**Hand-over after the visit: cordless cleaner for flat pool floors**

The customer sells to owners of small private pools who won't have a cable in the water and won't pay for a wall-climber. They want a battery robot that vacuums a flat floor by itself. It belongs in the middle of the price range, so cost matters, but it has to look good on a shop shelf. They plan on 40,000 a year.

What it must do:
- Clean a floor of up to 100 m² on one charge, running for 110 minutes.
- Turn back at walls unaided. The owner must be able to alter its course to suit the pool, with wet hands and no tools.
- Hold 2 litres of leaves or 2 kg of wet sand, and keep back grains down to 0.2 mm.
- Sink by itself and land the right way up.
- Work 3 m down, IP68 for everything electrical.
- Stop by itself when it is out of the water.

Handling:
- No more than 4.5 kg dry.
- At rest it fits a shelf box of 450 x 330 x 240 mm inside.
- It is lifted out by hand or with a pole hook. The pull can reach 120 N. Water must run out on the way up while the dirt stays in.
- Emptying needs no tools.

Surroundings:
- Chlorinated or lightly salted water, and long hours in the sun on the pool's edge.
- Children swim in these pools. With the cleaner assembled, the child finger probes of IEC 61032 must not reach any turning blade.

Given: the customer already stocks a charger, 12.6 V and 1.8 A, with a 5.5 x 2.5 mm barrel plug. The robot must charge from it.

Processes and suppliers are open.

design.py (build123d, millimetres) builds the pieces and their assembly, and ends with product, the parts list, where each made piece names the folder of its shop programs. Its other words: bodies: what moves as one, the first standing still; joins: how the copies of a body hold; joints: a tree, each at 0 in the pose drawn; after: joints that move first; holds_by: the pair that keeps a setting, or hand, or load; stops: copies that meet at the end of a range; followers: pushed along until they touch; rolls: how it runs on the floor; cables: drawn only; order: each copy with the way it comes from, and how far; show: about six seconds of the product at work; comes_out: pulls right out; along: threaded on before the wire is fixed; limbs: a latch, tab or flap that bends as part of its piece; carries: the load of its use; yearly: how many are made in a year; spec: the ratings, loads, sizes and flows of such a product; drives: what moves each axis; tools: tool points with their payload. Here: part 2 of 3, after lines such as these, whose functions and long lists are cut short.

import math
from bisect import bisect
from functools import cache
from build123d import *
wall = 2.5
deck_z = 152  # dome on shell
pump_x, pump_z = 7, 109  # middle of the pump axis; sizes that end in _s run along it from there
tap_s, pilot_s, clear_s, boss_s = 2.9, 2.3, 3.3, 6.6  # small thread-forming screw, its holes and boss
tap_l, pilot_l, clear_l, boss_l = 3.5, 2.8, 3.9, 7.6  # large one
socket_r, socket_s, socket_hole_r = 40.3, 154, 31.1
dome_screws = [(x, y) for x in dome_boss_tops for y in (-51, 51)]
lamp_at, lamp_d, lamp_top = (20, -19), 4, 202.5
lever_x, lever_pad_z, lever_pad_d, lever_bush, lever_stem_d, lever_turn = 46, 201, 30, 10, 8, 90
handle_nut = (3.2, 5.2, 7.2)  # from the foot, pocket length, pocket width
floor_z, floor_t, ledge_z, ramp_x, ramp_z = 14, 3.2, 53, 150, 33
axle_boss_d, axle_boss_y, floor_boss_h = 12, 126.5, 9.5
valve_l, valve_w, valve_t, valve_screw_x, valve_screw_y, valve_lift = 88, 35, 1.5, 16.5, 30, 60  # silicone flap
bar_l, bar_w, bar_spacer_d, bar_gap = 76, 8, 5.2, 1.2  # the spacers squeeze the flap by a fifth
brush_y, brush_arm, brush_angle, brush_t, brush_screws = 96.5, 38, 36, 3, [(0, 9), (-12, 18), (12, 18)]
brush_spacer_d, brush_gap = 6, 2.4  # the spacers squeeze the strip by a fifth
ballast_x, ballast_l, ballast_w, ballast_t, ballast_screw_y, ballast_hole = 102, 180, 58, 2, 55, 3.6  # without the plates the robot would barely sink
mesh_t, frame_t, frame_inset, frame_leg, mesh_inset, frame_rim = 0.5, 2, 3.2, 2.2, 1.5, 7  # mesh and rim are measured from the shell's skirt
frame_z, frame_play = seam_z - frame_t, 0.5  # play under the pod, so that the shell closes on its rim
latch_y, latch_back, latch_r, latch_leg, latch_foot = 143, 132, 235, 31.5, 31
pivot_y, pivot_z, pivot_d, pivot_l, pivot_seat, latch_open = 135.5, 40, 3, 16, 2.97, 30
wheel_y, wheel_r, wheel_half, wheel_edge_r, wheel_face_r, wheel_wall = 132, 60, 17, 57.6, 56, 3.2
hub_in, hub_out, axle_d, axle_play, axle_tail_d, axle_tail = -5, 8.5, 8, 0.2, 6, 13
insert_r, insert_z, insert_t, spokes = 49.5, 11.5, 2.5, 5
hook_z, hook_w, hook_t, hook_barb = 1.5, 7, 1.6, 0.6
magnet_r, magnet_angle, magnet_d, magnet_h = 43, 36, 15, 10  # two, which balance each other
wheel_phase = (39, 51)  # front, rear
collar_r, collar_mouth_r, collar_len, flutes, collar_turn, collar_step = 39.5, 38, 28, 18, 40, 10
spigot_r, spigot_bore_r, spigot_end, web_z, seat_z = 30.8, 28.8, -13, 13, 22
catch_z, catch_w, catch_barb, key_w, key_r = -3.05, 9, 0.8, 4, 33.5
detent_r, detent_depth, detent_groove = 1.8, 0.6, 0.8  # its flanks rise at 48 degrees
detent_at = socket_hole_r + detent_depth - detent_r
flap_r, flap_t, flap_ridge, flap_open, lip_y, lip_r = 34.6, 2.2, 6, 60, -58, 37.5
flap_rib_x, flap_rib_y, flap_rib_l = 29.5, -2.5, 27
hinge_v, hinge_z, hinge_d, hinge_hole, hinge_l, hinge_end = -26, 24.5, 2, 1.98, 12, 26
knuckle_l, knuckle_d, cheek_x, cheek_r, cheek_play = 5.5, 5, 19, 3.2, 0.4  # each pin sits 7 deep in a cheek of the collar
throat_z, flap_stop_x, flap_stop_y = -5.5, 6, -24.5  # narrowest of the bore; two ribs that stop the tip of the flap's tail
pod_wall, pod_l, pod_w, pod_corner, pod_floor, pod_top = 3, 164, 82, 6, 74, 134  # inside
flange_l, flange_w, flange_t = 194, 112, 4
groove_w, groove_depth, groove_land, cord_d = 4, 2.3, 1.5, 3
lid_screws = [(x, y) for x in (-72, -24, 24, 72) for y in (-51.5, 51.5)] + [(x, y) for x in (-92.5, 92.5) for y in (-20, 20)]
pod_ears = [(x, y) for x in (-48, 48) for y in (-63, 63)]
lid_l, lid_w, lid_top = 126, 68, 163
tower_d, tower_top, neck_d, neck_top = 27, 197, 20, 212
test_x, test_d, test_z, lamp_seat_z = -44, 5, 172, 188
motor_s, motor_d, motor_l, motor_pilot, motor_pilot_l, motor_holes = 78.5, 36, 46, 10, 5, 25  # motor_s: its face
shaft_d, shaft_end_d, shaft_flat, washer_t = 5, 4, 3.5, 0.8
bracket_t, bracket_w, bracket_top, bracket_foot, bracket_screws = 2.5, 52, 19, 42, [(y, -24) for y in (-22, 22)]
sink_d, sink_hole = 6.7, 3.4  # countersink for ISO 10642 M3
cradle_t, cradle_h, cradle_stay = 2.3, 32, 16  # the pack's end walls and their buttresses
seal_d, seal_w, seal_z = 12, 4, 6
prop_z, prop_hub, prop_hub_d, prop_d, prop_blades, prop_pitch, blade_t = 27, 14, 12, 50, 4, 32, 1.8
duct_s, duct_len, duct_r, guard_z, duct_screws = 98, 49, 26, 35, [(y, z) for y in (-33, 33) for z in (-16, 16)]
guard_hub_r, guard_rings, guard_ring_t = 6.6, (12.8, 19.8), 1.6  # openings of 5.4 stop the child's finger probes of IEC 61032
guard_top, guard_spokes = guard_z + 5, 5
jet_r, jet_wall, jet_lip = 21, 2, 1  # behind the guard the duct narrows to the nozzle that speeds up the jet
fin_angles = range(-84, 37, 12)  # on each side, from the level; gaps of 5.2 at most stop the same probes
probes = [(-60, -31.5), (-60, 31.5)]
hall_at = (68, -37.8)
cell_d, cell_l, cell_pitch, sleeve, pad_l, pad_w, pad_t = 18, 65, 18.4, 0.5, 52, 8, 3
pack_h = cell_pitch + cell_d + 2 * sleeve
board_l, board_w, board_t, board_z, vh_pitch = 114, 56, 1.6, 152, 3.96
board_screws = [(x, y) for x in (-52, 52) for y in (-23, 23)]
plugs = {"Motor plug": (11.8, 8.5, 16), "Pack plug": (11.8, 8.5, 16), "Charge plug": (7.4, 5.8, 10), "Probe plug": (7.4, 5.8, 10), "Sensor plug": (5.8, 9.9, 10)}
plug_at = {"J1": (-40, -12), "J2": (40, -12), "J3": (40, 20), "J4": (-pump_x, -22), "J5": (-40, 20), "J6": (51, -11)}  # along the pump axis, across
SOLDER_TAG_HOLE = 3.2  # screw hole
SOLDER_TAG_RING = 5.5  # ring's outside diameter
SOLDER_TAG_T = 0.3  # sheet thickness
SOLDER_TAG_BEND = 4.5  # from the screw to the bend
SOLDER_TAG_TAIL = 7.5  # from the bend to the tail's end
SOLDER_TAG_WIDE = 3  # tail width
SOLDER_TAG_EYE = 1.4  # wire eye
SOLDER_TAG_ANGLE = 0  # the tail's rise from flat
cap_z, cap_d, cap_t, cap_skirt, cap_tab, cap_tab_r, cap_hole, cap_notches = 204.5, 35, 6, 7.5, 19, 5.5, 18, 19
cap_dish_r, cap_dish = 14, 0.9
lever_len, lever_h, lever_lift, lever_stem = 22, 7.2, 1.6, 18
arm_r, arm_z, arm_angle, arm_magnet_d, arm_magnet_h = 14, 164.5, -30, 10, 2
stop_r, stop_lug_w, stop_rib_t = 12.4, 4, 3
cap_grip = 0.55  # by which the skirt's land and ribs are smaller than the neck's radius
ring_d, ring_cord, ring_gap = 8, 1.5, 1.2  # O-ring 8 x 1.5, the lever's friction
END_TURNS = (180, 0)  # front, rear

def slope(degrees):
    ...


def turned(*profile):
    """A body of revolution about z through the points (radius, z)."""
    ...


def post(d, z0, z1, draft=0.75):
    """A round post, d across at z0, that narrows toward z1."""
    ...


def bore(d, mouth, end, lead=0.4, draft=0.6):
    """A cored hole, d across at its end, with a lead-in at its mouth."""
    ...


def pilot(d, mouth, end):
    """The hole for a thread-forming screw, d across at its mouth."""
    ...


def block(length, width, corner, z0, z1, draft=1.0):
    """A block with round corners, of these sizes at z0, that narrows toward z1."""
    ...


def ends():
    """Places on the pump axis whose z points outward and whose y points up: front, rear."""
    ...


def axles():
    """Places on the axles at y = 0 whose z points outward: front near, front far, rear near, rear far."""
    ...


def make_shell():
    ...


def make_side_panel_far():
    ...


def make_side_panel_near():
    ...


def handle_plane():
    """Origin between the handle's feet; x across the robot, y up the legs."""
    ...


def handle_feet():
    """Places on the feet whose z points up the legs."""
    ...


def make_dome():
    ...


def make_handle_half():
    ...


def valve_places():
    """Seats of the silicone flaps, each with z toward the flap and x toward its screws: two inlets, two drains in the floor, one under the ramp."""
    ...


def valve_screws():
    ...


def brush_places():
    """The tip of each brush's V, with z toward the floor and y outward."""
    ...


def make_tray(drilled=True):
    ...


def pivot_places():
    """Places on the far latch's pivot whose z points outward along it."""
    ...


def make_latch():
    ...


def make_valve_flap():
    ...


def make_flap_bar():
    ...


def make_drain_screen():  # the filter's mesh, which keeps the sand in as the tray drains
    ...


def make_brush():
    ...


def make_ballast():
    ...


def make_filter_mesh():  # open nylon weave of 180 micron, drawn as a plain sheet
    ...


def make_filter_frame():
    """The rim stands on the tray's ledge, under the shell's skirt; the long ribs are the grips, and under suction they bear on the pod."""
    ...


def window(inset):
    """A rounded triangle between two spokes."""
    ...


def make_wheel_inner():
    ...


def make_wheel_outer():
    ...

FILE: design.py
@cache
def make_wheel_insert():
    top, inner = insert_t, insert_r - hook_t
    catch = hook_z - insert_z - 0.1
    with BuildPart() as insert:
        add(turned((0, 0), (insert_r, 0), (insert_r - 0.1, top - 0.7), (insert_r - 0.8, top), (6.4, top), (5.8, top + 0.7), (0, top + 0.9)))
        with PolarLocations(0, spokes):
            add(Solid.make_loft([window(0).wire(), Pos(0, 0, top) * window(-0.6).wire()], ruled=True), mode=Mode.SUBTRACT)
        with PolarLocations(10.2, spokes, 180 / spokes - 5):  # dimples
            with Locations((0, 0, top + 3.6)):
                Sphere(4.5, rotation=(90, 0, 0), mode=Mode.SUBTRACT)
        with BuildSketch(Plane.XY.offset(top - 0.6), mode=Mode.PRIVATE) as groove:  # swept line along each spoke and on round the rim
            for r, mode in ((0.5, Mode.ADD), (-0.5, Mode.SUBTRACT)):
                with BuildSketch(mode=mode) as field:
                    Circle(46.3 + r)
                    Polygon(*(Vector(x, y).rotate(Axis.Z, 180 / spokes) for x, y in ((-20, 8.5 + r), (-20, -60), (60, -60), (60, -5 + r))), align=None, mode=Mode.INTERSECT)
                    fillet(field.vertices().sort_by(Axis.Y)[-1], 5 + r)
            Polygon((0, 0), *(Vector(70, 0).rotate(Axis.Z, a) for a in (-18, 20, 60)), align=None, mode=Mode.INTERSECT)
            Circle(7.5, mode=Mode.SUBTRACT)
        with PolarLocations(0, spokes):
            add(extrude(groove.sketch, amount=1, mode=Mode.PRIVATE), mode=Mode.SUBTRACT)
        with BuildPart() as hooks:
            add(turned((inner - 0.2, 0.5), (insert_r - 0.05, 0.5), (insert_r - 0.05, 0), (insert_r, 0), (insert_r + 0.1, catch), (insert_r + 0.5 + hook_barb, catch), (insert_r + 0.5 + hook_barb, catch - 0.6), (insert_r - 0.5, catch - 3), (inner, catch - 3)))
            with PolarLocations(insert_r, spokes, 180 / spokes):
                add(block(10, hook_w, 0, 1, catch - 4), mode=Mode.INTERSECT)
    return insert.part


axle_journal = wheel_y + hub_out + 0.4 - axle_boss_y
axle_profile = [(0, -axle_tail), (axle_tail_d / 2 - 0.6, -axle_tail), (axle_tail_d / 2, 1 - axle_tail), (axle_tail_d / 2, 0), (axle_d / 2 - 0.3, 0), (axle_d / 2, 0.3), (axle_d / 2, axle_journal),
                (5.8, axle_journal), (6, axle_journal + 0.3), (6, axle_journal + 1.8), (5.6, axle_journal + 2.2), (0, axle_journal + 2.2)]


def make_axle_pin():  # its tail is knurled
    with BuildPart() as pin:
        add(turned(*axle_profile))
    return pin.part


# ---------------------------------------------------------------- nozzles
def hinge_place():
    return Pos(0, hinge_v, hinge_z) * Rot(0, 90, 0)


def barb_windows():
    """The way down to each hook's barb, through the collar's web."""
    out = socket_hole_r + catch_barb + 0.4
    with BuildPart() as ways:
        add(turned((spigot_r, catch_z), (out, catch_z), (out + 0.3, seat_z + 1), (spigot_r - 0.3, seat_z + 1)))
        add(block(80, catch_w + 1.2, 0, catch_z, seat_z + 1, -0.6), mode=Mode.INTERSECT)
    return ways.part


def finger_groove():
    """A groove in the bore that thins the detent finger to a spring."""
    with BuildPart() as groove:
        add(turned((0, catch_z - 1), (spigot_bore_r + 0.15 + detent_groove, catch_z - 1), (spigot_bore_r + 0.5 + detent_groove, seat_z), (0, seat_z)))
        with Locations((0, spigot_r, 0)):
            add(block(catch_w + 1, 10, 0, catch_z - 1, seat_z, -0.6), mode=Mode.INTERSECT)
    return groove.part


@cache
def make_collar():
    lean = math.degrees(math.atan((collar_r - collar_mouth_r) / collar_len))
    mouth = flap_r + 0.5
    with BuildPart() as collar:
        add(turned((collar_r, 0), (collar_mouth_r, collar_len - 0.8), (collar_mouth_r - 0.8, collar_len), (mouth + 0.9, collar_len), (mouth + 0.15, collar_len - 1.5), (mouth, web_z + 2), (spigot_r + 0.7, web_z + 2), (spigot_r + 0.5, seat_z),
                   (spigot_bore_r + 0.5, seat_z), (spigot_bore_r, throat_z), (spigot_bore_r + 0.1, spigot_end + 0.6), (spigot_bore_r + 0.6, spigot_end), (spigot_r - 0.6, spigot_end), (spigot_r - 0.1, spigot_end + 0.6), (spigot_r + 0.3, web_z), (collar_r - 3.2, web_z), (collar_r - 2.4, 0)))
        with PolarLocations(collar_r + 13.1, flutes, 90 + 180 / flutes):
            with Locations(Rot(0, -lean, 0)):
                add(turned((0, 4.5), (12.6, 4.5), (14, 7), (14, collar_len + 2), (0, collar_len + 2)), mode=Mode.SUBTRACT)
        with Locations((0, collar_mouth_r, collar_len)):  # index notch
            Box(6, 3, 2, mode=Mode.SUBTRACT)
        # Two snap hooks and the detent finger are cut free from the spigot
        for angle, end in ((0, catch_z - 3.2), (180, catch_z - 3.2), (90, catch_z - 0.2)):
            with PolarLocations(spigot_r - 1, 1, angle):
                with Locations((0, -catch_w / 2 - 0.7, 0), (0, catch_w / 2 + 0.7, 0)):
                    add(block(6, 1.7, 0, spigot_end - 1, web_z - 0.5, 0.6), mode=Mode.SUBTRACT)
                add(block(6, catch_w + 1.4, 0, spigot_end - 1, end), mode=Mode.SUBTRACT)
        with BuildPart() as barbs:
            add(turned((spigot_r - 1, catch_z), (socket_hole_r + catch_barb, catch_z), (socket_hole_r + catch_barb, catch_z - 0.6), (spigot_r - 0.3, catch_z - 3.2), (spigot_r - 1, catch_z - 3.2)))
            Box(80, catch_w - 0.4, 40, mode=Mode.INTERSECT)
        with Locations((0, detent_at, 0)):
            add(turned((0, web_z + 1), (detent_r + 0.15, web_z + 1), (detent_r, catch_z + 0.8), (detent_r - 0.6, catch_z), (0, catch_z)))
        add([barb_windows(), finger_groove()], mode=Mode.SUBTRACT)
        with Locations((0, -(key_r + spigot_r - 1) / 2, 0)):  # stop key
            add(block(key_w + 0.3, key_r - spigot_r + 1.3, 0, web_z + 1, catch_z, 0.6))
        with Locations(*((x, (flap_stop_y - spigot_r + 1) / 2, 0) for x in (-flap_stop_x, flap_stop_x))):
            add(block(wall, flap_stop_y + spigot_r - 1, 0, throat_z, seat_z - 2, 0.6))
        # The seat and those two ribs fall away under the hinge; their slope stops the opened flap
        with Locations(Pos(0, hinge_v, hinge_z) * Rot(flap_open, 0, 0) * Pos(0, -4, seat_z - hinge_z + 6)):
            tail_room = Box(70, 13, 12, mode=Mode.PRIVATE)
        add(tail_room & turned((0, web_z + 2), (spigot_r + 2, web_z + 2), (spigot_r + 2, collar_len), (0, collar_len)), mode=Mode.SUBTRACT)
        with BuildPart():  # cheeks that hold the hinge pins
            with BuildSketch(Plane.YZ):
                with BuildLine():
                    ThreePointArc((hinge_v + cheek_r, hinge_z), (hinge_v, hinge_z + cheek_r), (hinge_v - cheek_r, hinge_z))
                    Polyline((hinge_v - cheek_r, hinge_z), (hinge_v - cheek_r - 0.2, web_z + 1), (hinge_v + cheek_r + 0.2, web_z + 1), (hinge_v + cheek_r, hinge_z))
                make_face()
            extrude(amount=flap_r, both=True)
            add(post(2 * mouth + 2.2, web_z, collar_len, 0.6), mode=Mode.INTERSECT)
            add(block(2 * cheek_x, 80, 0, collar_len, web_z, 0.6), mode=Mode.SUBTRACT)
        with Locations(*((x, hinge_v, 0) for x in (-cheek_x - 3.6, cheek_x + 3.6))):  # cored from below
            add(block(3, 2.2, 0.8, web_z, hinge_z - cheek_r), mode=Mode.SUBTRACT)
        with Locations(hinge_place()):
            Cylinder(hinge_hole / 2, 80, mode=Mode.SUBTRACT)
    return collar.part


def roof(z):
    """All that lies under the flap's two slopes, whose eaves are at z."""
    with BuildPart() as body:
        with BuildSketch(Plane.XZ):
            Polygon((-40, -6), (40, -6), (40, z + flap_ridge * (1 - 40 / flap_r)), (0, z + flap_ridge), (-40, z + flap_ridge * (1 - 40 / flap_r)), align=None)
        extrude(amount=40, both=True)
    return body.part


@cache
def make_nozzle_flap():
    pin_z, edge = hinge_z - seat_z, cheek_x - cheek_play
    notches = [(side * (edge + 10), hinge_v + cheek_r - 9) for side in (-1, 1)]
    with BuildPart() as flap:
        add(post(2 * flap_r, 0, 10, 2))
        add(roof(flap_t), mode=Mode.INTERSECT)
        with BuildPart(mode=Mode.SUBTRACT):  # hollow back
            add(post(2 * spigot_bore_r + 1, 0, 8, 2))
            add(roof(0), mode=Mode.INTERSECT)
            with Locations((0, lip_y, 0)):
                add(post(2 * (lip_r + flap_t), 9, -1, 2), mode=Mode.SUBTRACT)
            with Locations(*notches):
                add(block(23.5, 23.5, 2.5, 9, -1), mode=Mode.SUBTRACT)
        with BuildPart():  # ridge bead
            with Locations(Location((0, 0, flap_t + flap_ridge - 0.7), (90, 0, 0))):
                Cylinder(1.1, 2 * flap_r - 2)
        with Locations(*(Location((x, flap_rib_y, flap_t + flap_ridge * (1 - flap_rib_x / flap_r) - 0.3), (90, 0, 0)) for x in (-flap_rib_x, flap_rib_x))):  # side beads
            Cylinder(1, flap_rib_l)
        with Locations((0, lip_y, 0)):  # arched lower lip
            add(post(2 * lip_r, flap_t, 12, -3), mode=Mode.SUBTRACT)
        with Locations((0, hinge_v - 2, 0)):
            add(block(2 * flap_r, 7, 0, flap_t, 12, -2), mode=Mode.SUBTRACT)
        with Locations(*((side * (edge - knuckle_l / 2 - 0.2), hinge_v, pin_z) for side in (-1, 1))):
            Cylinder(knuckle_d / 2 - 0.1, knuckle_l, rotation=(0, 90, 0))
            add(block(knuckle_l, knuckle_d - 0.2, 0, 0, 1 - pin_z, -1))
        with Locations(*notches):  # for the collar's cheeks
            add(block(20, 20, 1, 0, 12, -1), mode=Mode.SUBTRACT)
        for side in (-1, 1):
            with Locations(Pos(0, hinge_v, pin_z) * Rot(0, side * 90, 0)):
                add(turned((0, hinge_end - hinge_l - 0.4), (hinge_d / 2 + 0.12, hinge_end - hinge_l - 0.4), (hinge_d / 2 + 0.12, 30), (0, 30)), mode=Mode.SUBTRACT)
    return flap.part


def jet_pocket():
    """The ring of room between the guard's outer ring and the nozzle's cone; it reaches into both."""
    ring, lip_z = guard_rings[-1], duct_len - jet_wall
    return turned((ring, guard_z), (duct_r + 1, guard_z), (duct_r + 1, guard_top), (jet_r + jet_lip + 0.5, lip_z + 0.5), (jet_r, lip_z), (ring + guard_ring_t / 2, guard_top))


@cache
def make_duct():
    out_r, lip_z, groove_z = spigot_bore_r - 0.3, duct_len - jet_wall, duct_len - 4.5
    with BuildPart() as duct:
        add(turned((duct_r + 2.5, 0), (duct_r + 7, 0), (duct_r + 6.9, wall), (out_r + 0.7, wall), (out_r, duct_len - 0.6), (out_r - 0.6, duct_len), (out_r - 1.5, duct_len), (out_r - 1.6, groove_z), (out_r - 2.8, groove_z),
                   (jet_r + jet_wall + 0.1, duct_len), (jet_r + 0.1, duct_len), (jet_r, lip_z), (jet_r + jet_lip, lip_z), (duct_r, guard_top), (duct_r + 0.5, 3), (duct_r + 1.2, 1)))
        for y, z in duct_screws:
            with Locations(Rot(0, 0, math.degrees(math.atan2(z, y))) * Pos(math.hypot(y, z) - 1.5, 0, 0)):
                add(block(11, 8, 3.5, 0, wall, 2))
            with Locations((y, z, 0)):
                Cylinder(clear_s / 2, 2 * wall + 1, mode=Mode.SUBTRACT)
        # Inlet fins and outlet guard keep fingers from the propeller
        for angle in (*fin_angles, *(180 - a for a in fin_angles)):
            with PolarLocations(duct_r + 4.7, 1, angle):
                add(block(3.6, 2, 0, 1, -11))
        with PolarLocations(guard_rings[-1] / 2 + 2, guard_spokes, 90):
            add(block(guard_rings[-1] - 4, 2, 0, guard_z, guard_top, 3))
        for r, foot, top in zip(guard_rings, (0, 0.1), (0.1, 0)):
            add(turned((r - guard_ring_t / 2, guard_z), (r + guard_ring_t / 2 - foot, guard_z), (r + guard_ring_t / 2 - top, guard_top), (r - guard_ring_t / 2 + 0.1, guard_top)))
        with BuildPart():  # outside the outer ring the spokes run on into the cone
            with PolarLocations(jet_r + 2, guard_spokes, 90):
                add(block(10, 2.2, 0, duct_len, guard_z))
            add(jet_pocket(), mode=Mode.INTERSECT)
        add(turned((0, guard_z + 6), (2.4, guard_z + 5), (4.2, guard_z), (guard_hub_r, guard_z), (guard_hub_r - 0.4, guard_z + 5), (3, guard_z + 8), (0, guard_z + 8.5)))
    return duct.part


def blade(under, over, beyond=0):
    """A blade of even pitch, between two heights from its middle surface."""
    sections = []
    for r in (4.5, 10, 15, 20, 26):
        angle, half = math.atan(prop_pitch / (2 * math.pi * max(r, 6))), 3 + 0.275 * r + beyond
        run, low, high = half * math.cos(angle), prop_hub / 2 - half * math.sin(angle), prop_hub / 2 + half * math.sin(angle)
        sections.append(Wire.make_polygon([(r, -run, low + under), (r, run, high + under), (r, run, high + over), (r, -run, low + over)]))
    return Solid.make_loft(sections)


@cache
def make_propeller():
    r = prop_hub_d / 2
    with BuildPart() as propeller:
        with PolarLocations(0, prop_blades):
            add(blade(-blade_t / 2, blade_t / 2))
        add(post(prop_d, 0, prop_hub, 1), mode=Mode.INTERSECT)
        with BuildSketch(Plane.XZ.rotated((0, 0, 180 / prop_blades))):  # barrel hub
            with BuildLine():
                ThreePointArc((r - 0.3, 0), (r, prop_hub / 2), (r - 0.3, prop_hub))
                Polyline((r - 0.3, prop_hub), (0, prop_hub), (0, 0), (r - 0.3, 0))
            make_face()
        revolve(axis=Axis.Z)
        with BuildSketch():
            Circle(shaft_end_d / 2 + 0.05)
            with Locations((shaft_flat - shaft_end_d / 2 + 1.05, 0)):
                Rectangle(2, shaft_d, mode=Mode.SUBTRACT)
        extrude(amount=prop_hub, mode=Mode.SUBTRACT)
    return propeller.part


# ---------------------------------------------------------------- pod
def groove_ring(width):
    grow = 2 * groove_land + groove_w
    with BuildSketch() as ring:
        RectangleRounded(pod_l + grow + width, pod_w + grow + width, pod_corner + (grow + width) / 2)
        RectangleRounded(pod_l + grow - width, pod_w + grow - width, pod_corner + (grow - width) / 2, mode=Mode.SUBTRACT)
    return ring.sketch


def pod_ends():
    return [Pos(-pump_x, 0, 0) * place for place in ends()]


@cache
def make_motor_bracket():
    """About the motor's face, with y up. It is bedded on the pod's wall and floor in heat-conducting paste, which isn't drawn"""
    floor = pod_floor - pump_z
    with BuildPart() as bracket:
        with BuildSketch(Plane.YZ) as section:
            Polygon((bracket_top, 0), (bracket_top, bracket_t), (floor, bracket_t), (floor, -bracket_foot), (floor + bracket_t, -bracket_foot), (floor + bracket_t, 0), align=None)
            fillet(section.vertices().sort_by_distance((floor, bracket_t))[0], 2 * bracket_t)
            fillet(section.vertices().sort_by_distance((floor + bracket_t, 0))[0], bracket_t)
        extrude(amount=bracket_w / 2, both=True)
        with Locations((0, 0, bracket_t)):
            Hole(motor_pilot / 2 + 0.1)
            with GridLocations(motor_holes, 0, 2, 1):
                CounterSinkHole(sink_hole / 2, sink_d / 2, bracket_t, 90)
        with Locations(*bracket_seats()):
            Hole(sink_hole / 2, bracket_t)
    return bracket.part


def bracket_seats():
    """Where the screws bear on a bracket's foot, with z up."""
    return [Location((x, pod_floor + bracket_t - pump_z, z), (-90, 0, 0)) for x, z in bracket_screws]


@cache
def make_pod_body():
    pack_l, pack_w = 2 * cell_pitch + cell_d + 2 * sleeve, cell_l + 3
    with BuildPart() as pod:
        with BuildPart() as outside:
            add(block(pod_l + 2 * pod_wall, pod_w + 2 * pod_wall, pod_corner + pod_wall, pod_top, pod_floor - pod_wall, 0.75))
            fillet(outside.edges().group_by(Axis.Z)[0], 4)
        add(block(flange_l, flange_w, 14, pod_top, pod_top - flange_t, 2))
        with BuildPart(mode=Mode.SUBTRACT) as inside:
            add(block(pod_l, pod_w, pod_corner, pod_top, pod_floor, 0.75))
            fillet(inside.edges().group_by(Axis.Z)[0], 1.2)
        extrude(Pos(0, 0, pod_top) * groove_ring(groove_w), amount=-groove_depth, mode=Mode.SUBTRACT)
        with Locations(*((x, y, pod_top) for x, y in lid_screws)):
            Cylinder(clear_s / 2, 2 * flange_t + 1, mode=Mode.SUBTRACT)
        with Locations(*pod_ends()):
            add(post(seal_d + 5, pod_l / 2 + 1.5, motor_s + seal_z + 2 * seal_w + 1))
            add(bore(seal_d, motor_s + seal_z + 2 * seal_w + 1, motor_s + seal_z, 0.6, 0), mode=Mode.SUBTRACT)
            add(post(motor_pilot + 0.15, motor_s + seal_z, motor_s, 0), mode=Mode.SUBTRACT)
            with Locations(*duct_screws):
                add(post(boss_s + 0.3, pod_l / 2 + 1, duct_s))
                add(pilot(pilot_s, duct_s, duct_s - 12), mode=Mode.SUBTRACT)
            with Locations(*(Pos(0, 0, motor_s) * seat * Pos(0, 0, -bracket_t) for seat in bracket_seats())):  # blind, so that no screw pierces the hull
                add(post(boss_s + 0.6, -1, -10))
                add(pilot(pilot_s, 0, -7.6), mode=Mode.SUBTRACT)
        # Cradle for the pack: at each corner an end wall, tied to the side wall and buttressed; the brackets slide in between them
        face, inner, top = pack_l / 2 + 0.2, bracket_w / 2 + 0.6, pod_floor + cradle_h
        with BuildPart(mode=Mode.PRIVATE) as corner:
            with BuildSketch(Plane.XZ):
                Polygon((face + 1, pod_floor - 1), (face + cradle_t + cradle_stay, pod_floor - 1), (face + cradle_t + 2, top - 1), (face + 1, top - 1), align=None)
            extrude(amount=-pod_w / 2)
            with Locations((face, inner + cradle_t / 2 + 0.5, 0)):
                add(block(60, cradle_t, 0, pod_floor - 1, top, 0.6), mode=Mode.INTERSECT)
            with Locations((face + cradle_t / 2, (inner + pod_w / 2 + 1.5) / 2, 0)):
                add(block(cradle_t, pod_w / 2 + 1.5 - inner, 0, pod_floor - 1, top, 0.6))
        with PolarLocations(0, 2):
            add([corner.part, mirror(corner.part, Plane.XZ, mode=Mode.PRIVATE)])
        with GridLocations(36.8, pack_w + 2.6, 2, 2):
            add(block(10, 2, 0, pod_floor - 1, pod_floor + 14))
        # Slot for the wheel sensor, holes for the water probes
        with Locations((*hall_at, 0)):
            add(block(10, 5.6, 1, pod_floor - 1, pod_floor + 8))
            add(block(6.4, 2.4, 0, pod_floor + 8, pod_floor), mode=Mode.SUBTRACT)
        with Locations(*((x, y, pod_floor) for x, y in probes)):
            Cylinder(1.6, 2 * pod_wall + 1, mode=Mode.SUBTRACT)
    return pod.part


@cache
def make_pod_lid():
    top, under = pod_top + pod_wall, lid_top - pod_wall
    with BuildPart() as lid:
        with BuildSketch(Plane.XY.offset(pod_top)):
            RectangleRounded(flange_l, flange_w, 14)
            with Locations(*((x, y - math.copysign(5, y)) for x, y in pod_ears)):
                SlotOverall(20, 10, rotation=90)
        extrude(amount=pod_wall)
        with BuildPart() as crown:
            add(block(lid_l, lid_w, 7, top - 1, lid_top))
            fillet(crown.edges().group_by(Axis.Z)[-1], 2.5)
        with Locations((-pump_x, 0, 0)):  # port tower and neck
            add(turned((0, under), (tower_d / 2 + 0.5, under), (tower_d / 2, tower_top - 1), (tower_d / 2 - 1, tower_top), (neck_d / 2 + 0.15, tower_top), (neck_d / 2, neck_top - 0.6), (neck_d / 2 - 0.6, neck_top), (7.7, neck_top), (7.5, tower_top), (0, tower_top)))
            add(post(tower_d - 4.2, under - 1, tower_top - pod_wall), mode=Mode.SUBTRACT)
            with BuildSketch(Plane.XY.offset(tower_top)):  # DC socket M12 with two flats
                with Locations((-pump_x, 0)):
                    Circle(6.1)
                    Rectangle(14, 11.2, mode=Mode.INTERSECT)
        extrude(amount=-pod_wall, mode=Mode.SUBTRACT)
        add(block(lid_l - 2 * pod_wall, lid_w - 2 * pod_wall, 4, pod_top, under), mode=Mode.SUBTRACT)
        with GridLocations(0, pod_w - 2.4, 1, 2):  # lips that locate the lid
            add(block(40, 1.8, 0, pod_top + 1, pod_top - 3, 4))
        with GridLocations(pod_l - 2.4, 0, 2, 1):
            add(block(1.8, 40, 0, pod_top + 1, pod_top - 3, 4))
        with GridLocations(0, lid_w - 3, 1, 2):  # ribs that press the pack's pads
            add(block(50, 2, 0, pod_top + 1, pod_floor + pack_h + pad_t * 0.7))
        with Locations(*lid_screws):
            add(post(boss_s, top - 1, pod_top + 12))
            add(pilot(pilot_s, pod_top, pod_top + 10), mode=Mode.SUBTRACT)
        with Locations(*((x, y, pod_top) for x, y in pod_ears)):
            Cylinder(clear_l / 2, 2 * pod_wall + 1, mode=Mode.SUBTRACT)
        with Locations(*board_screws):
            add(post(boss_s, under + 1, board_z))
            add(pilot(pilot_s, board_z, board_z + 9), mode=Mode.SUBTRACT)
        with Locations((lamp_at[0] - pump_x, lamp_at[1], 0)):
            add(post(lamp_d + 5.4, lid_top - 1, lamp_seat_z, 0.6))
            add(bore(lamp_d + 0.1, lamp_seat_z, under), mode=Mode.SUBTRACT)
        with Locations((test_x, 0, 0)):  # leak-test port, M5
            add(post(test_d + 6, lid_top - 1, test_z))
            add(post(test_d, test_z, under, 0), mode=Mode.SUBTRACT)
    return lid.part


def make_pod_gasket():
    grow = 2 * groove_land + groove_w
    with BuildPart() as gasket:
        with BuildSketch(mode=Mode.PRIVATE) as run:
            RectangleRounded(pod_l + grow, pod_w + grow, pod_corner + grow / 2)
        with BuildSketch(Plane.XZ):
            with Locations(((pod_l + grow) / 2, 0)):
                Circle(cord_d / 2)
        sweep(path=run.sketch.wire())
    return gasket.part


def make_light_pipe():
    seat, top, r = lamp_seat_z - board_z, lamp_top - board_z, lamp_d / 2
    foot_r, seat_r = (r + (z - lid_top + pod_wall) * slope(0.6) for z in (board_z + 2.5, lamp_seat_z))
    with BuildPart() as pipe:
        add(turned((0, 2.5), (foot_r, 2.5), (seat_r, seat), (r + 1.6, seat), (r + 1.6, seat + 1.2), (r + 0.15, seat + 1.2), (r, top - 0.2), (r - 0.6, top + 0.4), (0, top + 0.6)))
    return pipe.part


def make_control_board():
    with BuildPart() as board:
        with BuildSketch():
            RectangleRounded(board_l, board_w, 3)
            with Locations(*board_screws):
                Circle(1.6, mode=Mode.SUBTRACT)
            for x, y in (plug_at[name] for name in ("J1", "J2", "J3")):  # JST VH headers
                with Locations((x, -y)):
                    with GridLocations(vh_pitch, 0, 3, 1):
                        Circle(0.85, mode=Mode.SUBTRACT)
        extrude(amount=board_t)
    return board.part


def make_pack_pad():
    with BuildPart() as pad:
        add(block(pad_l, pad_w, 1, 0, pad_t, 0))
    return pad.part


# ---------------------------------------------------------------- port cap and switch
def make_port_cap():
    r, top = cap_d / 2, cap_skirt + cap_t
    lean = math.asin((r - cap_tab_r) / cap_tab)
    a, b = math.sin(lean), math.cos(lean)
    with BuildPart() as cap:
        with BuildSketch(Plane.XY.offset(cap_skirt)):
            with BuildLine():
                ThreePointArc((-r * a, -r * b), (r, 0), (-r * a, r * b))
                Line((-r * a, r * b), (-cap_tab - cap_tab_r * a, cap_tab_r * b))
                ThreePointArc((-cap_tab - cap_tab_r * a, cap_tab_r * b), (-cap_tab - cap_tab_r, 0), (-cap_tab - cap_tab_r * a, -cap_tab_r * b))
                Line((-cap_tab - cap_tab_r * a, -cap_tab_r * b), (-r * a, -r * b))
            make_face()
        extrude(amount=cap_t, taper=1)
        add(turned((0, 0), (26, 0), (26, top - 1.6), (12, top), (0, top)), mode=Mode.INTERSECT)  # crowned top
        dish = (cap_dish_r**2 + cap_dish**2) / (2 * cap_dish)
        with Locations((0, 0, top + dish - cap_dish)):  # dished for the thumb
            Sphere(dish, rotation=(90, 0, 0), mode=Mode.SUBTRACT)
        with PolarLocations(r + 1.4, cap_notches, -108, 216, endpoint=True):
            add(post(4.6, cap_skirt, top, -1), mode=Mode.SUBTRACT)
        with Locations((-cap_hole, 0, top)):
            Hole(1.6)
        # Ribs in the skirt grip the pod's neck and let the air out; a short land under the top seals it
        neck, land = neck_d / 2, cap_skirt - 2.5
        add(turned((neck + 0.6, 0), (neck + 1.9, 0), (neck + 2.2, cap_skirt + 1), (neck - cap_grip - 0.05, cap_skirt + 1), (neck - cap_grip, land), (neck + 0.3, land - 1)))
        with PolarLocations(neck - cap_grip + 1.15, 6, 15):
            add(turned((0, 0.6), (0.6, 0.6), (1, 1.6), (1.05, land + 1), (0, land + 1)))
        add(post(neck_d - 5.4, cap_skirt, cap_skirt + cap_t / 2, 5), mode=Mode.SUBTRACT)
    return cap.part


def stem(play=0):
    """The lever's stem, with a flat for the magnet arm."""
    with BuildPart() as shank:
        add(post(lever_stem_d + play, 0, -lever_stem, 0.6))
        with Locations((lever_stem_d + play / 2 - 1.3, 0, 0)):
            add(block(lever_stem_d, 12, 0, -lever_bush - ring_gap + play, -lever_stem, -0.6), mode=Mode.SUBTRACT)
    return shank.part


def lever_outline(inset):
    with BuildSketch() as outline:
        with BuildLine():
            ThreePointArc((-5 + inset, 2), (0, 7 - inset), (5 - inset, 2))
            ThreePointArc((5 - inset, 2), (4.8 - inset, -10), (3 - inset, -lever_len))
            ThreePointArc((3 - inset, -lever_len), (0, inset - 2.6 - lever_len), (inset - 3, -lever_len))
            ThreePointArc((inset - 3, -lever_len), (inset - 4.8, -10), (-5 + inset, 2))
        make_face()
    return outline.sketch


def make_switch_lever():
    with BuildPart() as lever:
        add(turned((0, 0), (lever_pad_d / 2 - 4.1, 0), (lever_pad_d / 2 - 4, lever_lift), (lever_pad_d / 2 - 4.6, lever_lift + 0.6), (0, lever_lift + 0.6)))
        add(Solid.make_loft([Pos(0, 0, lever_lift) * lever_outline(0).wire(), Pos(0, 0, lever_h) * lever_outline(0.3).wire()], ruled=True))
        with Locations(Rot(0, 0, -25) * Pos(-6.4, 0, 0)):  # pointer
            add(block(9, 4, 0.8, lever_lift, lever_h - 1.5, 3))
        with BuildPart(mode=Mode.SUBTRACT):  # ribbed top
            extrude(Pos(0, 0, lever_h - 0.7) * lever_outline(1.5), amount=1)
            with Locations(*((0, 3 - 3 * k, lever_h - 1) for k in range(9))):
                Box(12, 1.2, 1.6, mode=Mode.SUBTRACT)
        with Locations((0, -lever_len / 2 - 2, 0)):  # cored from below
            add(block(3.4, lever_len - 6, 1.5, 0, lever_h - 3, 2), mode=Mode.SUBTRACT)
        add(stem())
        add(pilot(pilot_s, -lever_stem, lever_h - 3.5), mode=Mode.SUBTRACT)
    return lever.part


arm_top = lever_pad_z - lever_bush - ring_gap - arm_z

arm_seat = lever_pad_z - lever_stem - arm_z


def make_magnet_arm():
    with BuildPart() as arm:
        add(post(13.6, 0, arm_top))
        with Locations((0, -arm_r / 2, 0)):
            add(block(13.2, arm_r + 13.2, 6.5, 0, 4.2))
        wide = stop_lug_w + 2 * (arm_top + ring_gap + 0.3) * slope(0.6)
        for inner, top in ((2, arm_top - 0.5), (7, arm_top + 5)):  # fin and lug that meet the dome's stops
            with Locations((0, (inner + stop_r) / 2, 0)):
                add(block(wide, stop_r - inner, 0, 0, top, 0.6))
        with Locations(Location((0, 0, lever_pad_z - arm_z), -arm_angle)):
            add(stem(0.15), mode=Mode.SUBTRACT)
        add(post(8, 0, arm_seat - wall), mode=Mode.SUBTRACT)
        add(post(clear_s, 0, arm_seat, 0), mode=Mode.SUBTRACT)
        with Locations((0, -arm_r, 0)):
            add(bore(arm_magnet_d + 0.1, 0, arm_magnet_h), mode=Mode.SUBTRACT)
    return arm.part


# ---------------------------------------------------------------- bought parts
def make_motor_case():
    with BuildPart() as case:
        add(turned((0, -motor_l), (motor_d / 2 - 1, -motor_l), (motor_d / 2, 1 - motor_l), (motor_d / 2, -0.5), (motor_d / 2 - 0.5, 0), (motor_pilot / 2, 0), (motor_pilot / 2, motor_pilot_l - 0.6), (motor_pilot / 2 - 0.6, motor_pilot_l),
                   (shaft_d / 2 + 0.03, motor_pilot_l), (shaft_d / 2 + 0.03, -7), (8.5, -7), (8.5, 7 - motor_l), (shaft_d / 2 + 0.03, 7 - motor_l), (shaft_d / 2 + 0.03, 2 - motor_l), (0, 2 - motor_l)))
        with GridLocations(motor_holes, 0, 2, 1):
            add(post(3, 0, -6, 0), mode=Mode.SUBTRACT)
    return case.part


def make_motor_rotor():
    """The shaft steps down to its thread; a washer on that shoulder takes the propeller nut's clamp."""
    r, tip, shoulder, end = shaft_d / 2, shaft_end_d / 2, prop_z - washer_t, prop_z + prop_hub + 7
    with BuildPart() as rotor:
        add(turned((0, 2.2 - motor_l), (r, 2.2 - motor_l), (r, 7.2 - motor_l), (8, 7.2 - motor_l), (8, -7.2), (r, -7.2), (r, shoulder - 0.3), (r - 0.08, shoulder), (tip, shoulder), (tip, end - 0.4), (tip - 0.4, end), (0, end)))
        with Locations((shaft_flat - tip + 0.5, 0, (prop_z - 0.3 + end) / 2)):
            Box(1, shaft_d, end - prop_z + 0.3, mode=Mode.SUBTRACT)
    return rotor.part


def make_shaft_seal():
    r, out = shaft_d / 2, seal_d / 2
    with BuildPart() as seal:
        add(turned((r + 0.5, 0), (out - 0.3, 0), (out, 0.3), (out, seal_w), (out - 1, seal_w), (out - 1, 1.1), (r + 1.4, 1.1), (r + 1.4, seal_w - 0.6), (r + 0.3, seal_w - 0.6), (r, seal_w - 1.2), (r + 0.5, 1.4)))
    return seal.part


def make_battery_pack():
    with BuildPart() as pack:
        with BuildSketch(Plane.XZ):
            with Locations((0, pack_h / 2)):
                with GridLocations(cell_pitch, cell_pitch, 3, 2):
                    Circle(cell_d / 2 + sleeve)
                Rectangle(2 * cell_pitch, pack_h - 3)
                Rectangle(2 * cell_pitch + cell_d - 2, cell_pitch)
        extrude(amount=(cell_l + 3) / 2, both=True)
    return pack.part


def make_socket_body():
    with BuildPart() as body:
        add(post(12, 0, -14, 0))
        Box(12, 11, 28, mode=Mode.INTERSECT)
        add(turned((0, 0), (6.9, 0), (6.9, 1.5), (6.4, 2), (0, 2)))
        add(post(6.3, 2, -8, 0), mode=Mode.SUBTRACT)
        add(post(2.45, -8, 1, 0))
        with Locations((0, 0, -16.25), (0, -4, -16.25)):
            Box(2.2, 0.4, 4.5)
    return body.part


def make_nut(d, flats, height, insert=0):
    with BuildPart() as nut:
        with BuildSketch():
            RegularPolygon(flats / 2, 6, major_radius=False)
        extrude(amount=height)
        if insert:
            add(post(flats - 0.4, height, height + insert, 15))
        Hole(d / 2)
    return nut.part


def make_o_ring():
    with BuildPart() as ring:
        Torus((ring_d + ring_cord) / 2, ring_cord / 2)
    return ring.part


def make_washer(d, outside, thick):
    with BuildPart() as washer:
        add(turned((d / 2, 0), (outside / 2, 0), (outside / 2, thick), (d / 2, thick)))
    return washer.part


def make_screw(d, length, head, high, point):
    with BuildPart() as screw:
        add(turned((0, -length), (d / 2 - point[0], -length), (d / 2, point[1] - length), (d / 2, 0), (head / 2, 0), (head / 2, 0.5 * high), (0.42 * head, 0.85 * high), (0.3 * head, high), (0, high)))
        with PolarLocations(0, 2, 0, 180):
            add(block(0.55 * head, 0.14 * head, 0, high, 0.45 * high, 5), mode=Mode.SUBTRACT)
    return screw.part


def make_countersunk_screw(d, length, head):
    with BuildPart() as screw:
        add(turned((0, -length), (d / 2 - 0.3, -length), (d / 2, 0.3 - length), (d / 2, (d - head) / 2), (head / 2, 0), (0, 0)))
        with BuildSketch():
            RegularPolygon(d / 3, 6, major_radius=False)
        extrude(amount=-0.45 * d, mode=Mode.SUBTRACT)
    return screw.part


def make_rod(d, length):
    with BuildPart() as rod:
        add(turned((0, 0), (d / 2 - 0.2, 0), (d / 2, 0.2), (d / 2, length - 0.2), (d / 2 - 0.2, length), (0, length)))
    return rod.part


def make_solder_tag_tag():
    with BuildPart() as tag:
        Cylinder(SOLDER_TAG_RING / 2, SOLDER_TAG_T, align=(Align.CENTER, Align.CENTER, Align.MIN))
        with Locations((SOLDER_TAG_BEND / 2, 0, SOLDER_TAG_T / 2)):
            Box(SOLDER_TAG_BEND, SOLDER_TAG_WIDE, SOLDER_TAG_T)
        with Locations(Location((SOLDER_TAG_BEND, 0, SOLDER_TAG_T / 2), (90, 0, 0))):
            Cylinder(SOLDER_TAG_T / 2, SOLDER_TAG_WIDE)  # rounds the bend
        with Locations(Location((SOLDER_TAG_BEND, 0, SOLDER_TAG_T / 2), (0, -SOLDER_TAG_ANGLE, 0))):
            with Locations(((SOLDER_TAG_TAIL - SOLDER_TAG_WIDE / 2) / 2, 0, 0)):
                Box(SOLDER_TAG_TAIL - SOLDER_TAG_WIDE / 2, SOLDER_TAG_WIDE, SOLDER_TAG_T)
            with Locations((SOLDER_TAG_TAIL - SOLDER_TAG_WIDE / 2, 0, 0)):
                Cylinder(SOLDER_TAG_WIDE / 2, SOLDER_TAG_T)
                Cylinder(SOLDER_TAG_EYE / 2, 3 * SOLDER_TAG_T, mode=Mode.SUBTRACT)
        Cylinder(SOLDER_TAG_HOLE / 2, 3 * SOLDER_TAG_T, mode=Mode.SUBTRACT)
    return tag.part


def make_plug(length, width, height):
    """A keyed wire-to-board header with its plug pushed in."""
    with BuildPart() as plug:
        add(block(length, width, 0, 0, height * 0.7, 0))
        add(block(length - 1.2, width - 1.4, 0, 0, height, 0))
        with Locations((0, width / 2 - 0.7, height * 0.85)):
            Box(length / 3, 1.2, height * 0.3)
    return plug.part


def make_hall_sensor():
    with BuildPart() as sensor:
        add(block(6, 2, 0, 0, 12, 0))
    return sensor.part


# ---------------------------------------------------------------- places
def spot(place, x=0, y=0, z=0):
    """A point of this place, in the product's frame."""
    return [round(c, 3) for c in (place * Pos(x, y, z)).position]


def way(place, x=0, y=0, z=1):
    """A direction of this place, in the product's frame."""
    return [round(b - a, 3) for a, b in zip(spot(place), spot(place, x, y, z))]


UP, DOWN, FLIP = [0, 0, 1], [0, 0, -1], Rot(180, 0, 0)
END_NAMES, SIDE_NAMES = ("front", "rear"), ("near", "far")
WHEEL_NAMES = [f"{end} {side} wheel" for end in END_NAMES for side in SIDE_NAMES]
VALVES = {"front inlet flap": valve_lift, "rear inlet flap": valve_lift, "front drain flap": 25, "rear drain flap": 25, "end drain flap": 25}
SENSED = 2  # the rear near wheel carries the magnets
pod_at = Pos(pump_x, 0, 0)
wheel_at = [axle * Pos(0, 0, wheel_y) * Rot(0, 0, wheel_phase[k // 2]) for k, axle in enumerate(axles())]
motor_at = [end * Pos(0, 0, motor_s) for end in ends()]
collar_at = [end * Pos(0, 0, socket_s) for end in ends()]
latch_at = [Rot(0, 0, turn) for turn in END_TURNS]  # near, far
lever_at, arm_at = Pos(lever_x, 0, lever_pad_z), Location((lever_x, 0, arm_z), arm_angle)
board_at = pod_at * Pos(0, 0, board_z) * FLIP
seal_t, tag_t = 1, SOLDER_TAG_T  # bonded seals and socket gasket, solder tag
coil_s, coil_z, coil_r = 60, 108, 16  # the leads' slack lies beside the motors
port_z = tower_top + 0.8 * seal_t
keeper_at = Location((-29.5, 4, 203.5), (0, 70, 0))


def plug_place(name):
    """All plugs hang under the board, on the lid's open side."""
    return pod_at * Pos(*plug_at[name], board_z - board_t) * FLIP


def copies(name, first, last=None):
    return [f"{name}-{k}" for k in range(first, (last or first) + 1)]


def inside(s, y, z, heading=None):
    """A cable's point in the pod."""
    return ["upper", [pump_x + s, y, z], *([heading] if heading else [])]


def coil(end, y, pitch, turns, r=coil_r):
    """The slack in a lead: coiled beside a motor, from the bottom outward to the top; it moves across by pitch in each turn."""
    quarters = [(k, k * math.pi / 2) for k in range(round(4 * turns) + 1)]
    return [inside(end * (coil_s + r * math.sin(a)), y + pitch * k / 4, coil_z - r * math.cos(a), [round(end * math.cos(a)), 0, round(math.sin(a))]) for k, a in quarters]


def plug_tip(name, kind, aside=0):
    s, y = plug_at[name]
    return inside(s + aside, y, board_z - board_t - plugs[kind][2], UP)


def motor_lead(end, k):
    s = end * (plug_at["J2"][0] + vh_pitch * k)
    return {"d": 1.5, "finish": ("yellow", "blue", "black")[k + 1] + " rubber",
            "through": [inside(s + end * 14, -motor_d / 2 * math.cos(math.pi / 4), pump_z - motor_d / 2 * math.sin(math.pi / 4), [0, -1, -0.6]),
                        *coil(end, 1.7 * k - 26, -5.2, 1.5), inside(s + end, -22, 128, [-0.2 * end, 1, 0.1]), plug_tip("J1" if end < 0 else "J2", "Motor plug", end * vh_pitch * k)]}


def pack_lead(k):
    y = 22.5 - 1.8 * k
    return {"d": (1.6, 1, 1.6)[k + 1], "finish": ("red", "white", "black")[k + 1] + " rubber",
            "through": [inside(cell_pitch + cell_d / 2 + sleeve, y, pod_floor + pack_h - cell_d / 2 - sleeve, [1, 0, 0]), *coil(1, y + 1, 5.4, 2.5), plug_tip("J3", "Pack plug", vh_pitch * k)]}


def charge_lead(k):
    """Down the tower, over the board, through the gap at its edge, and up into the plug."""
    s, y = plug_at["J4"][0] + 2.5 * k - 1.25, -board_w / 2 - 1.3
    return {"d": 1.2, "finish": ("red", "black")[k] + " rubber",
            "through": [inside(-pump_x, -4 * k, port_z - 18.5, DOWN), inside(s, -2, lid_top, DOWN), inside(s, -9, board_z + 4.5, [0, -1, 0]), inside(s, y + 5.5, board_z + 4.5, [0, -1, 0]), inside(s, y, board_z - 1, DOWN),
                        inside(s, y, pod_top - 8, DOWN), inside(s, y + 6, pod_top - 14, [0, 1, 0]), inside(s, y + 12, pod_top - 8, UP), plug_tip("J4", "Charge plug", 2.5 * k - 1.25)]}


def probe_lead(k):
    s, y = probes[k]
    slack = coil(-1, y, -3, 2.5) if y > 0 else [*coil(-1, y - 3, -1.5, 1.5, coil_r - 5), inside(s + 18, y + 6, pod_top - 9, [0.2, 1, 0.4]), inside(s + 16, 2, pod_top - 3, [0, 1, 0])]
    return {"d": 1, "finish": "green rubber", "through": [inside(s + 10, y, pod_floor + tag_t, UP), *slack, plug_tip("J5", "Probe plug", 2.5 * k - 1.25)]}


def sensor_lead():
    s, y = hall_at
    return {"d": 2, "finish": "grey rubber", "through": [inside(s, y, pod_floor + 12, UP), *coil(1, y + 0.5, 2.4, 2.5, coil_r - 5)[1:], inside(51, -23, pod_top - 5, [0, 1, 0.6]), plug_tip("J6", "Sensor plug")]}


def made(folder, material, finish, **more):
    return {"folder": folder, "material": material, "finish": finish, **more}


def thread(male, d, pitch, start, end):
    return {"male": male, "d": d, "pitch": pitch, "from": start, "to": end}


def put(names, heading, travel, **more):
    return {"put": names, "from": heading, "travel": travel, **more}


def pump_steps(k):
    out, n = way(ends()[k]), k + 1
    return [put(copies("Propeller washer", 2 * n - 1), out, 30), put(copies("Propeller", n), out, 30), put(copies("Propeller washer", 2 * n), out, 12), put(copies("Propeller nut", n), out, 12),
            put(copies("Duct", n), out, 60), put(copies("Duct screw", 4 * n - 3, 4 * n), out, 60)]


def motor_steps(k):
    out, n = way(ends()[k]), k + 1
    group = END_NAMES[k] + " motor"
    return [put(copies("Shaft seal", 2 * n - 1), out, 15), put(copies("Shaft seal", 2 * n), out, 15),
            {"group": group, "steps": [{"put": [f"Motor case-{n}", f"Motor rotor-{n}"]}, put(copies("Motor bracket", n), out, 55), put(copies("Motor screw", 2 * n - 1, 2 * n), out, 15)]},
            {"put": ["@" + group], "path": [[-out[0] * (prop_z + prop_hub + 6), 0, 0], [0, 0, 65]]}, put(copies("Bracket screw", 2 * n - 1, 2 * n), UP, 70)]


def nozzle_steps(k):
    out, across, n = way(ends()[k]), way(ends()[k], 1, 0, 0), k + 1
    group = END_NAMES[k] + " nozzle"
    return [{"group": group, "steps": [{"put": copies("Collar", n)}, put(copies("Nozzle flap", n), out, 15), put(copies("Flap pin", 2 * n - 1), across, 20), put(copies("Flap pin", 2 * n), [-c for c in across], 20)]},
            put(["@" + group], out, 60)]


def wheel_steps(k):
    out, n = way(axles()[k]), k + 1
    magnet = [put(copies("Wheel magnet", 1, 2), out, 20)] if k == SENSED else []
    return [{"group": WHEEL_NAMES[k], "steps": [{"put": copies("Wheel inner", n)}, *magnet, put(copies("Wheel outer", n), out, 20)]},
            put(["@" + WHEEL_NAMES[k]], out, 30), put(copies("Axle pin", n), out, 40), put(copies("Wheel insert", n), out, 20)]


GREY, DARK, BLACK, SILVER = "#55565a plastic", "#2e2e30 plastic", "#141414 plastic", "#b4b5b8 plastic"
MOTOR = "brushless inrunner motor 3646, 12 V 26 W, 2.4 A (peak 6 A), 3000 rpm, two ball bearings, stainless shaft 5"
SOCKET = "DC barrel socket, panel 5.5 x 2.5, M12, 24 V 5 A, sealed"
A4 = "stainless steel"
plug_pieces = {"J1": "Motor plug-1", "J2": "Motor plug-2", "J3": "Pack plug-1", "J4": "Charge plug-1", "J5": "Probe plug-1", "J6": "Sensor plug-1"}

moving = {
    **{name: [f"Wheel inner-{k + 1}", f"Wheel outer-{k + 1}", f"Wheel insert-{k + 1}", *(copies("Wheel magnet", 1, 2) if k == SENSED else [])] for k, name in enumerate(WHEEL_NAMES)},
    **{f"{side} latch": [f"Latch-{k + 1}", *copies("Latch pin", 2 * k + 1, 2 * k + 2)] for k, side in enumerate(SIDE_NAMES)},
    "upper": ["Shell-1", "Side panel near-1", "Side panel far-1", "Dome-1", *copies("Dome screw", 1, 4), *copies("Handle half", 1, 2), *copies("Handle nut", 1, 2), *copies("Handle washer", 1, 2), *copies("Handle screw", 1, 2),
              "Pod body-1", "Pod lid-1", "Pod gasket-1", *copies("Lid screw", 1, len(lid_screws)), *copies("Pod screw", 1, 4), *copies("Motor case", 1, 2), *copies("Motor screw", 1, 4), *copies("Shaft seal", 1, 4),
              *copies("Motor bracket", 1, 2), *copies("Bracket screw", 1, 4), *copies("Sealing washer", 1, 2), *copies("Water probe", 1, 2), *copies("Probe tag", 1, 2), *copies("Probe nut", 1, 2), "Wheel sensor-1", "Battery pack-1", *copies("Pack pad", 1, 2), "Control board-1",
              *copies("Board screw", 1, 4), *plug_pieces.values(), "Charging socket-1", "Socket gasket-1", "Socket nut-1", "Light pipe-1", "Test plug-1", "Test plug seal-1", *copies("Duct", 1, 2), *copies("Duct screw", 1, 8), "Cord keeper-1"],
    **{f"{end} propeller": [*(f"{piece}-{k + 1}" for piece in ("Motor rotor", "Propeller", "Propeller nut")), *copies("Propeller washer", 2 * k + 1, 2 * k + 2)] for k, end in enumerate(END_NAMES)},
    **{f"{end} collar": [f"Collar-{k + 1}", *copies("Flap pin", 2 * k + 1, 2 * k + 2)] for k, end in enumerate(END_NAMES)},
    **{f"{end} flap": [f"Nozzle flap-{k + 1}"] for k, end in enumerate(END_NAMES)},
    "lever": ["Switch lever-1", "Lever ring-1", "Magnet arm-1", "Switch magnet-1", "Lever screw-1"],
    "cap": ["Port cap-1"],
}

if __name__ == "__main__":
    tapping_short, tapping_long = (make_screw(tap_s, length, 5.5, 2.4, (1.15, 2.3)) for length in (9.5, 13))
    tapping_large = make_screw(tap_l, 13, 6.6, 2.9, (1.4, 2.8))
    m3, m4, m5 = make_screw(3, 10, 5.6, 2.4, (0.35, 0.35)), make_screw(4, 12, 8, 3.1, (0.45, 0.45)), make_screw(test_d, 12, 9.5, 3.7, (0.6, 0.6))
    seal_washer, washer3, washer4, lock_nut3, lock_nut4 = make_washer(3, 7.5, seal_t), make_washer(3.2, 9, washer_t), make_washer(4.3, 9, washer_t), make_nut(3, 5.5, 2.4, 1.6), make_nut(4, 7, 3.2, 1.8)
    axle_pin, valve_flap, flap_bar, brush, ballast, pad, tag = make_axle_pin(), make_valve_flap(), make_flap_bar(), make_brush(), make_ballast(), make_pack_pad(), make_solder_tag_tag()
    case, rotor, seal, flap_pin, pivot_pin = make_motor_case(), make_motor_rotor(), make_shaft_seal(), make_rod(hinge_d, hinge_l), make_rod(pivot_d, pivot_l)
    screen, wheel_magnet = make_drain_screen(), make_rod(magnet_d, magnet_h)
    brush_seats = [place * Pos(*hole, brush_gap) for place in brush_places() for hole in brush_screws]
    motor_plug = make_plug(*plugs["Motor plug"])
    motor_screw = make_countersunk_screw(3, 8, sink_d)
    probe_seats = [pod_at * Pos(x, y, pod_floor - pod_wall) * FLIP for x, y in probes]
    assembly = Compound(children=[
        Location() * make_tray(),  # Tray-1
        *[place * valve_flap for place in valve_places()],  # Valve flap
        *[place * Pos(valve_screw_x, 0, bar_gap) * flap_bar for place in valve_places()],  # Flap bar
        *[place * hole * Pos(0, 0, bar_gap + wall) * tapping_short for place in valve_places() for hole in valve_screws()],  # Flap screw
        *[place * Pos(0, 0, -floor_t - mesh_t) * screen for place in valve_places()[2:]],  # Drain screen
        *[place * brush for place in brush_places()],  # Brush
        *[place * washer3 for place in brush_seats],  # Brush washer
        *[place * Pos(0, 0, washer_t) * tapping_short for place in brush_seats],  # Brush screw
        *[Pos(x, 0, floor_z + floor_t) * ballast for x in (-ballast_x, ballast_x)],  # Ballast
        *[Pos(x, y, floor_z + floor_t + ballast_t) * tapping_short for x in (-ballast_x, ballast_x) for y in (-ballast_screw_y, ballast_screw_y)],  # Ballast screw
        Pos(0, 0, frame_z - mesh_t) * make_filter_mesh(),  # Filter mesh-1
        Pos(0, 0, frame_z) * make_filter_frame(),  # Filter frame-1
        *[place * make_wheel_inner() for place in wheel_at],  # Wheel inner
        *[place * make_wheel_outer() for place in wheel_at],  # Wheel outer
        *[place * Pos(0, 0, insert_z) * make_wheel_insert() for place in wheel_at],  # Wheel insert
        *[axle * Pos(0, 0, axle_boss_y) * axle_pin for axle in axles()],  # Axle pin
        *[wheel_at[SENSED] * Rot(0, 0, magnet_angle + turn) * Pos(magnet_r, 0, wheel_wall - wheel_half) * wheel_magnet for turn in (0, 180)],  # Wheel magnet
        *[place * make_latch() for place in latch_at],  # Latch
        *[place * pivot * Pos(0, 0, latch_leg - 0.2 - pivot_l) * pivot_pin for place in latch_at for pivot in pivot_places()],  # Latch pin
        Location() * make_shell(),  # Shell-1
        Location() * make_side_panel_near(),  # Side panel near-1
        Location() * make_side_panel_far(),  # Side panel far-1
        Location() * make_dome(),  # Dome-1
        *[Pos(x, y, deck_z - wall) * FLIP * tapping_large for x, y in dome_screws],  # Dome screw
        *[handle_plane().location * Rot(0, turn, 0) * make_handle_half() for turn in (0, 180)],  # Handle half
        *[foot * Pos(0, 0, handle_nut[0]) * Rot(0, 0, 90) * lock_nut4 for foot in handle_feet()],  # Handle nut
        *[foot * Pos(0, 0, -wall) * FLIP * washer4 for foot in handle_feet()],  # Handle washer
        *[foot * Pos(0, 0, -wall - washer_t) * FLIP * m4 for foot in handle_feet()],  # Handle screw
        lever_at * make_switch_lever(),  # Switch lever-1
        arm_at * Pos(0, 0, arm_top + ring_gap / 2) * make_o_ring(),  # Lever ring-1
        arm_at * make_magnet_arm(),  # Magnet arm-1
        arm_at * Pos(0, -arm_r, 0) * make_rod(arm_magnet_d, arm_magnet_h),  # Switch magnet-1
        arm_at * Pos(0, 0, arm_seat - wall) * FLIP * tapping_long,  # Lever screw-1
        pod_at * make_pod_body(),  # Pod body-1
        pod_at * Pos(0, 0, pod_top - groove_depth / 2) * make_pod_gasket(),  # Pod gasket-1
        pod_at * make_pod_lid(),  # Pod lid-1
        *[pod_at * Pos(x, y, pod_top - flange_t) * FLIP * tapping_long for x, y in lid_screws],  # Lid screw
        *[pod_at * Pos(x, y, pod_top) * FLIP * tapping_large for x, y in pod_ears],  # Pod screw
        *[place * case for place in motor_at],  # Motor case
        *[place * rotor for place in motor_at],  # Motor rotor
        *[place * Pos(0, 0, seal_z + k * seal_w) * seal for place in motor_at for k in range(2)],  # Shaft seal
        *[place * make_motor_bracket() for place in motor_at],  # Motor bracket
        *[place * Pos(x, 0, bracket_t) * motor_screw for place in motor_at for x in (-motor_holes / 2, motor_holes / 2)],  # Motor screw
        *[place * seat * tapping_short for place in motor_at for seat in bracket_seats()],  # Bracket screw
        *[place * seal_washer for place in probe_seats],  # Sealing washer
        *[place * Pos(0, 0, seal_t) * m3 for place in probe_seats],  # Water probe
        *[pod_at * Pos(x, y, pod_floor) * tag for x, y in probes],  # Probe tag
        *[pod_at * Pos(x, y, pod_floor + tag_t) * lock_nut3 for x, y in probes],  # Probe nut
        pod_at * Pos(*hall_at, pod_floor) * make_hall_sensor(),  # Wheel sensor-1
        pod_at * Pos(0, 0, pod_floor) * make_battery_pack(),  # Battery pack-1
        *[pod_at * Pos(0, y, pod_floor + pack_h) * pad for y in (4 - lid_w / 2, lid_w / 2 - 4)],  # Pack pad
        board_at * make_control_board(),  # Control board-1
        *[board_at * Pos(x, y, board_t) * tapping_short for x, y in board_screws],  # Board screw
        *[plug_place(name) * motor_plug for name in ("J1", "J2")],  # Motor plug
        plug_place("J3") * make_plug(*plugs["Pack plug"]),  # Pack plug-1
        plug_place("J4") * make_plug(*plugs["Charge plug"]),  # Charge plug-1
        plug_place("J5") * make_plug(*plugs["Probe plug"]),  # Probe plug-1
        plug_place("J6") * make_plug(*plugs["Sensor plug"]),  # Sensor plug-1
        Pos(0, 0, port_z) * make_socket_body(),  # Charging socket-1
        Pos(0, 0, (tower_top + port_z - seal_t) / 2) * make_washer(12, 14.6, seal_t),  # Socket gasket-1
        Pos(0, 0, tower_top - pod_wall) * FLIP * make_nut(12, 14, 4.3),  # Socket nut-1
        Pos(*lamp_at, board_z) * make_light_pipe(),  # Light pipe-1
        pod_at * Pos(test_x, 0, test_z) * make_washer(test_d, 10, seal_t),  # Test plug seal-1
        pod_at * Pos(test_x, 0, test_z + seal_t) * m5,  # Test plug-1
        *[place * Pos(0, 0, prop_z) * make_propeller() for place in motor_at],  # Propeller
        *[place * Pos(0, 0, z) * washer4 for place in motor_at for z in (prop_z - washer_t, prop_z + prop_hub)],  # Propeller washer
        *[place * Pos(0, 0, prop_z + prop_hub + washer_t) * lock_nut4 for place in motor_at],  # Propeller nut
        *[end * Pos(0, 0, duct_s) * make_duct() for end in ends()],  # Duct
        *[end * Pos(y, z, duct_s + wall) * tapping_long for end in ends() for y, z in duct_screws],  # Duct screw
        *[place * make_collar() for place in collar_at],  # Collar
        *[place * Pos(0, 0, seat_z) * make_nozzle_flap() for place in collar_at],  # Nozzle flap
        *[place * hinge_place() * Rot(turn, 0, 0) * Pos(0, 0, hinge_end - hinge_l) * flap_pin for place in collar_at for turn in (0, 180)],  # Flap pin
        Pos(0, 0, cap_z) * make_port_cap(),  # Port cap-1
        keeper_at * make_rod(3.6, 8),  # Cord keeper-1
    ])

product = {
    "name": "Cordless robotic pool cleaner",
    "yearly": 40000,
    "pieces": {
        "Tray": made("tray", "ASA", DARK),
        "Valve flap": made("valve_flap", "silicone", "#c8c8c4 rubber"),
        "Flap bar": made("flap_bar", "ASA", DARK),
        "Drain screen": made("drain_screen", "fabric", "white"),
        "Brush": made("brush", "TPE", "black rubber"),
        "Ballast": made("ballast", "stainless steel 316", A4),
        "Filter mesh": made("filter_mesh", "fabric", "white"),
        "Filter frame": made("filter_frame", "PP", "#e4e6e8 plastic"),
        "Wheel inner": made("wheel_inner", "ASA", "#222224 plastic"),
        "Wheel outer": made("wheel_outer", "ASA", BLACK),
        "Wheel insert": made("wheel_insert", "ASA", SILVER),
        "Axle pin": made("axle_pin", "stainless steel 316", A4),
        "Latch": made("latch", "PC-ABS", GREY),
        "Shell": made("shell", "ASA", GREY),
        "Side panel near": made("side_panel_near", "ASA", BLACK),
        "Side panel far": made("side_panel_far", "ASA", BLACK),
        "Dome": made("dome", "ASA", GREY),
        "Handle half": made("handle_half", "ASA", GREY),
        "Switch lever": made("switch_lever", "ASA", "#3c3c3e plastic"),
        "Magnet arm": made("magnet_arm", "ASA", DARK),
        "Pod body": made("pod_body", "PC-ABS V0", BLACK),
        "Pod lid": made("pod_lid", "PC-ABS V0", BLACK, threads=[thread(False, test_d, 0.8, [test_x, 0, test_z], [test_x, 0, lid_top - pod_wall])]),
        "Motor bracket": made("motor_bracket", "aluminium 5052-H32", "aluminium"),
        "Pod gasket": made("pod_gasket", "silicone", "#b8452c rubber"),
        "Pack pad": made("pack_pad", "foam", "black foam"),
        "Control board": made("control_board", "FR4", "green"),
        "Light pipe": made("light_pipe", "PC", "clear"),
        "Propeller": made("propeller", "PP-GF30", "#e0561e plastic"),
        "Duct": made("duct", "ASA", DARK),
        "Collar": made("collar", "ASA", BLACK),
        "Nozzle flap": made("nozzle_flap", "PP", SILVER),
        "Port cap": made("port_cap", "TPE", "#38383a rubber"),
        **{name: {"bought": "TAPPING 2.9x9.5", "finish": A4, "material": "stainless steel 316"} for name in ("Flap screw", "Brush screw", "Ballast screw", "Board screw", "Bracket screw")},
        **{name: {"bought": "TAPPING 2.9x13", "finish": A4, "material": "stainless steel 316"} for name in ("Lid screw", "Duct screw", "Lever screw")},
        **{name: {"bought": "TAPPING 3.5x13", "finish": A4, "material": "stainless steel 316"} for name in ("Dome screw", "Pod screw")},
        # The motor screws have a nylon locking patch
        **{name: {"bought": standard, "finish": A4, "material": "stainless steel 316"} for name, standard in {
            "Motor screw": "ISO10642 M3x8", "Water probe": "ISO7045 M3x10", "Probe nut": "ISO10511 M3", "Handle screw": "ISO7045 M4x12", "Handle nut": "ISO10511 M4", "Handle washer": "ISO7089 M4", "Test plug": "ISO7045 M5x12",
            "Propeller washer": "ISO7089 M4", "Propeller nut": "ISO10511 M4"}.items()},
        "Brush washer": {"bought": "large washer ISO 7093, 3.2 x 9 x 0.8", "material": "stainless steel 316", "finish": A4, "grams": 0.35},
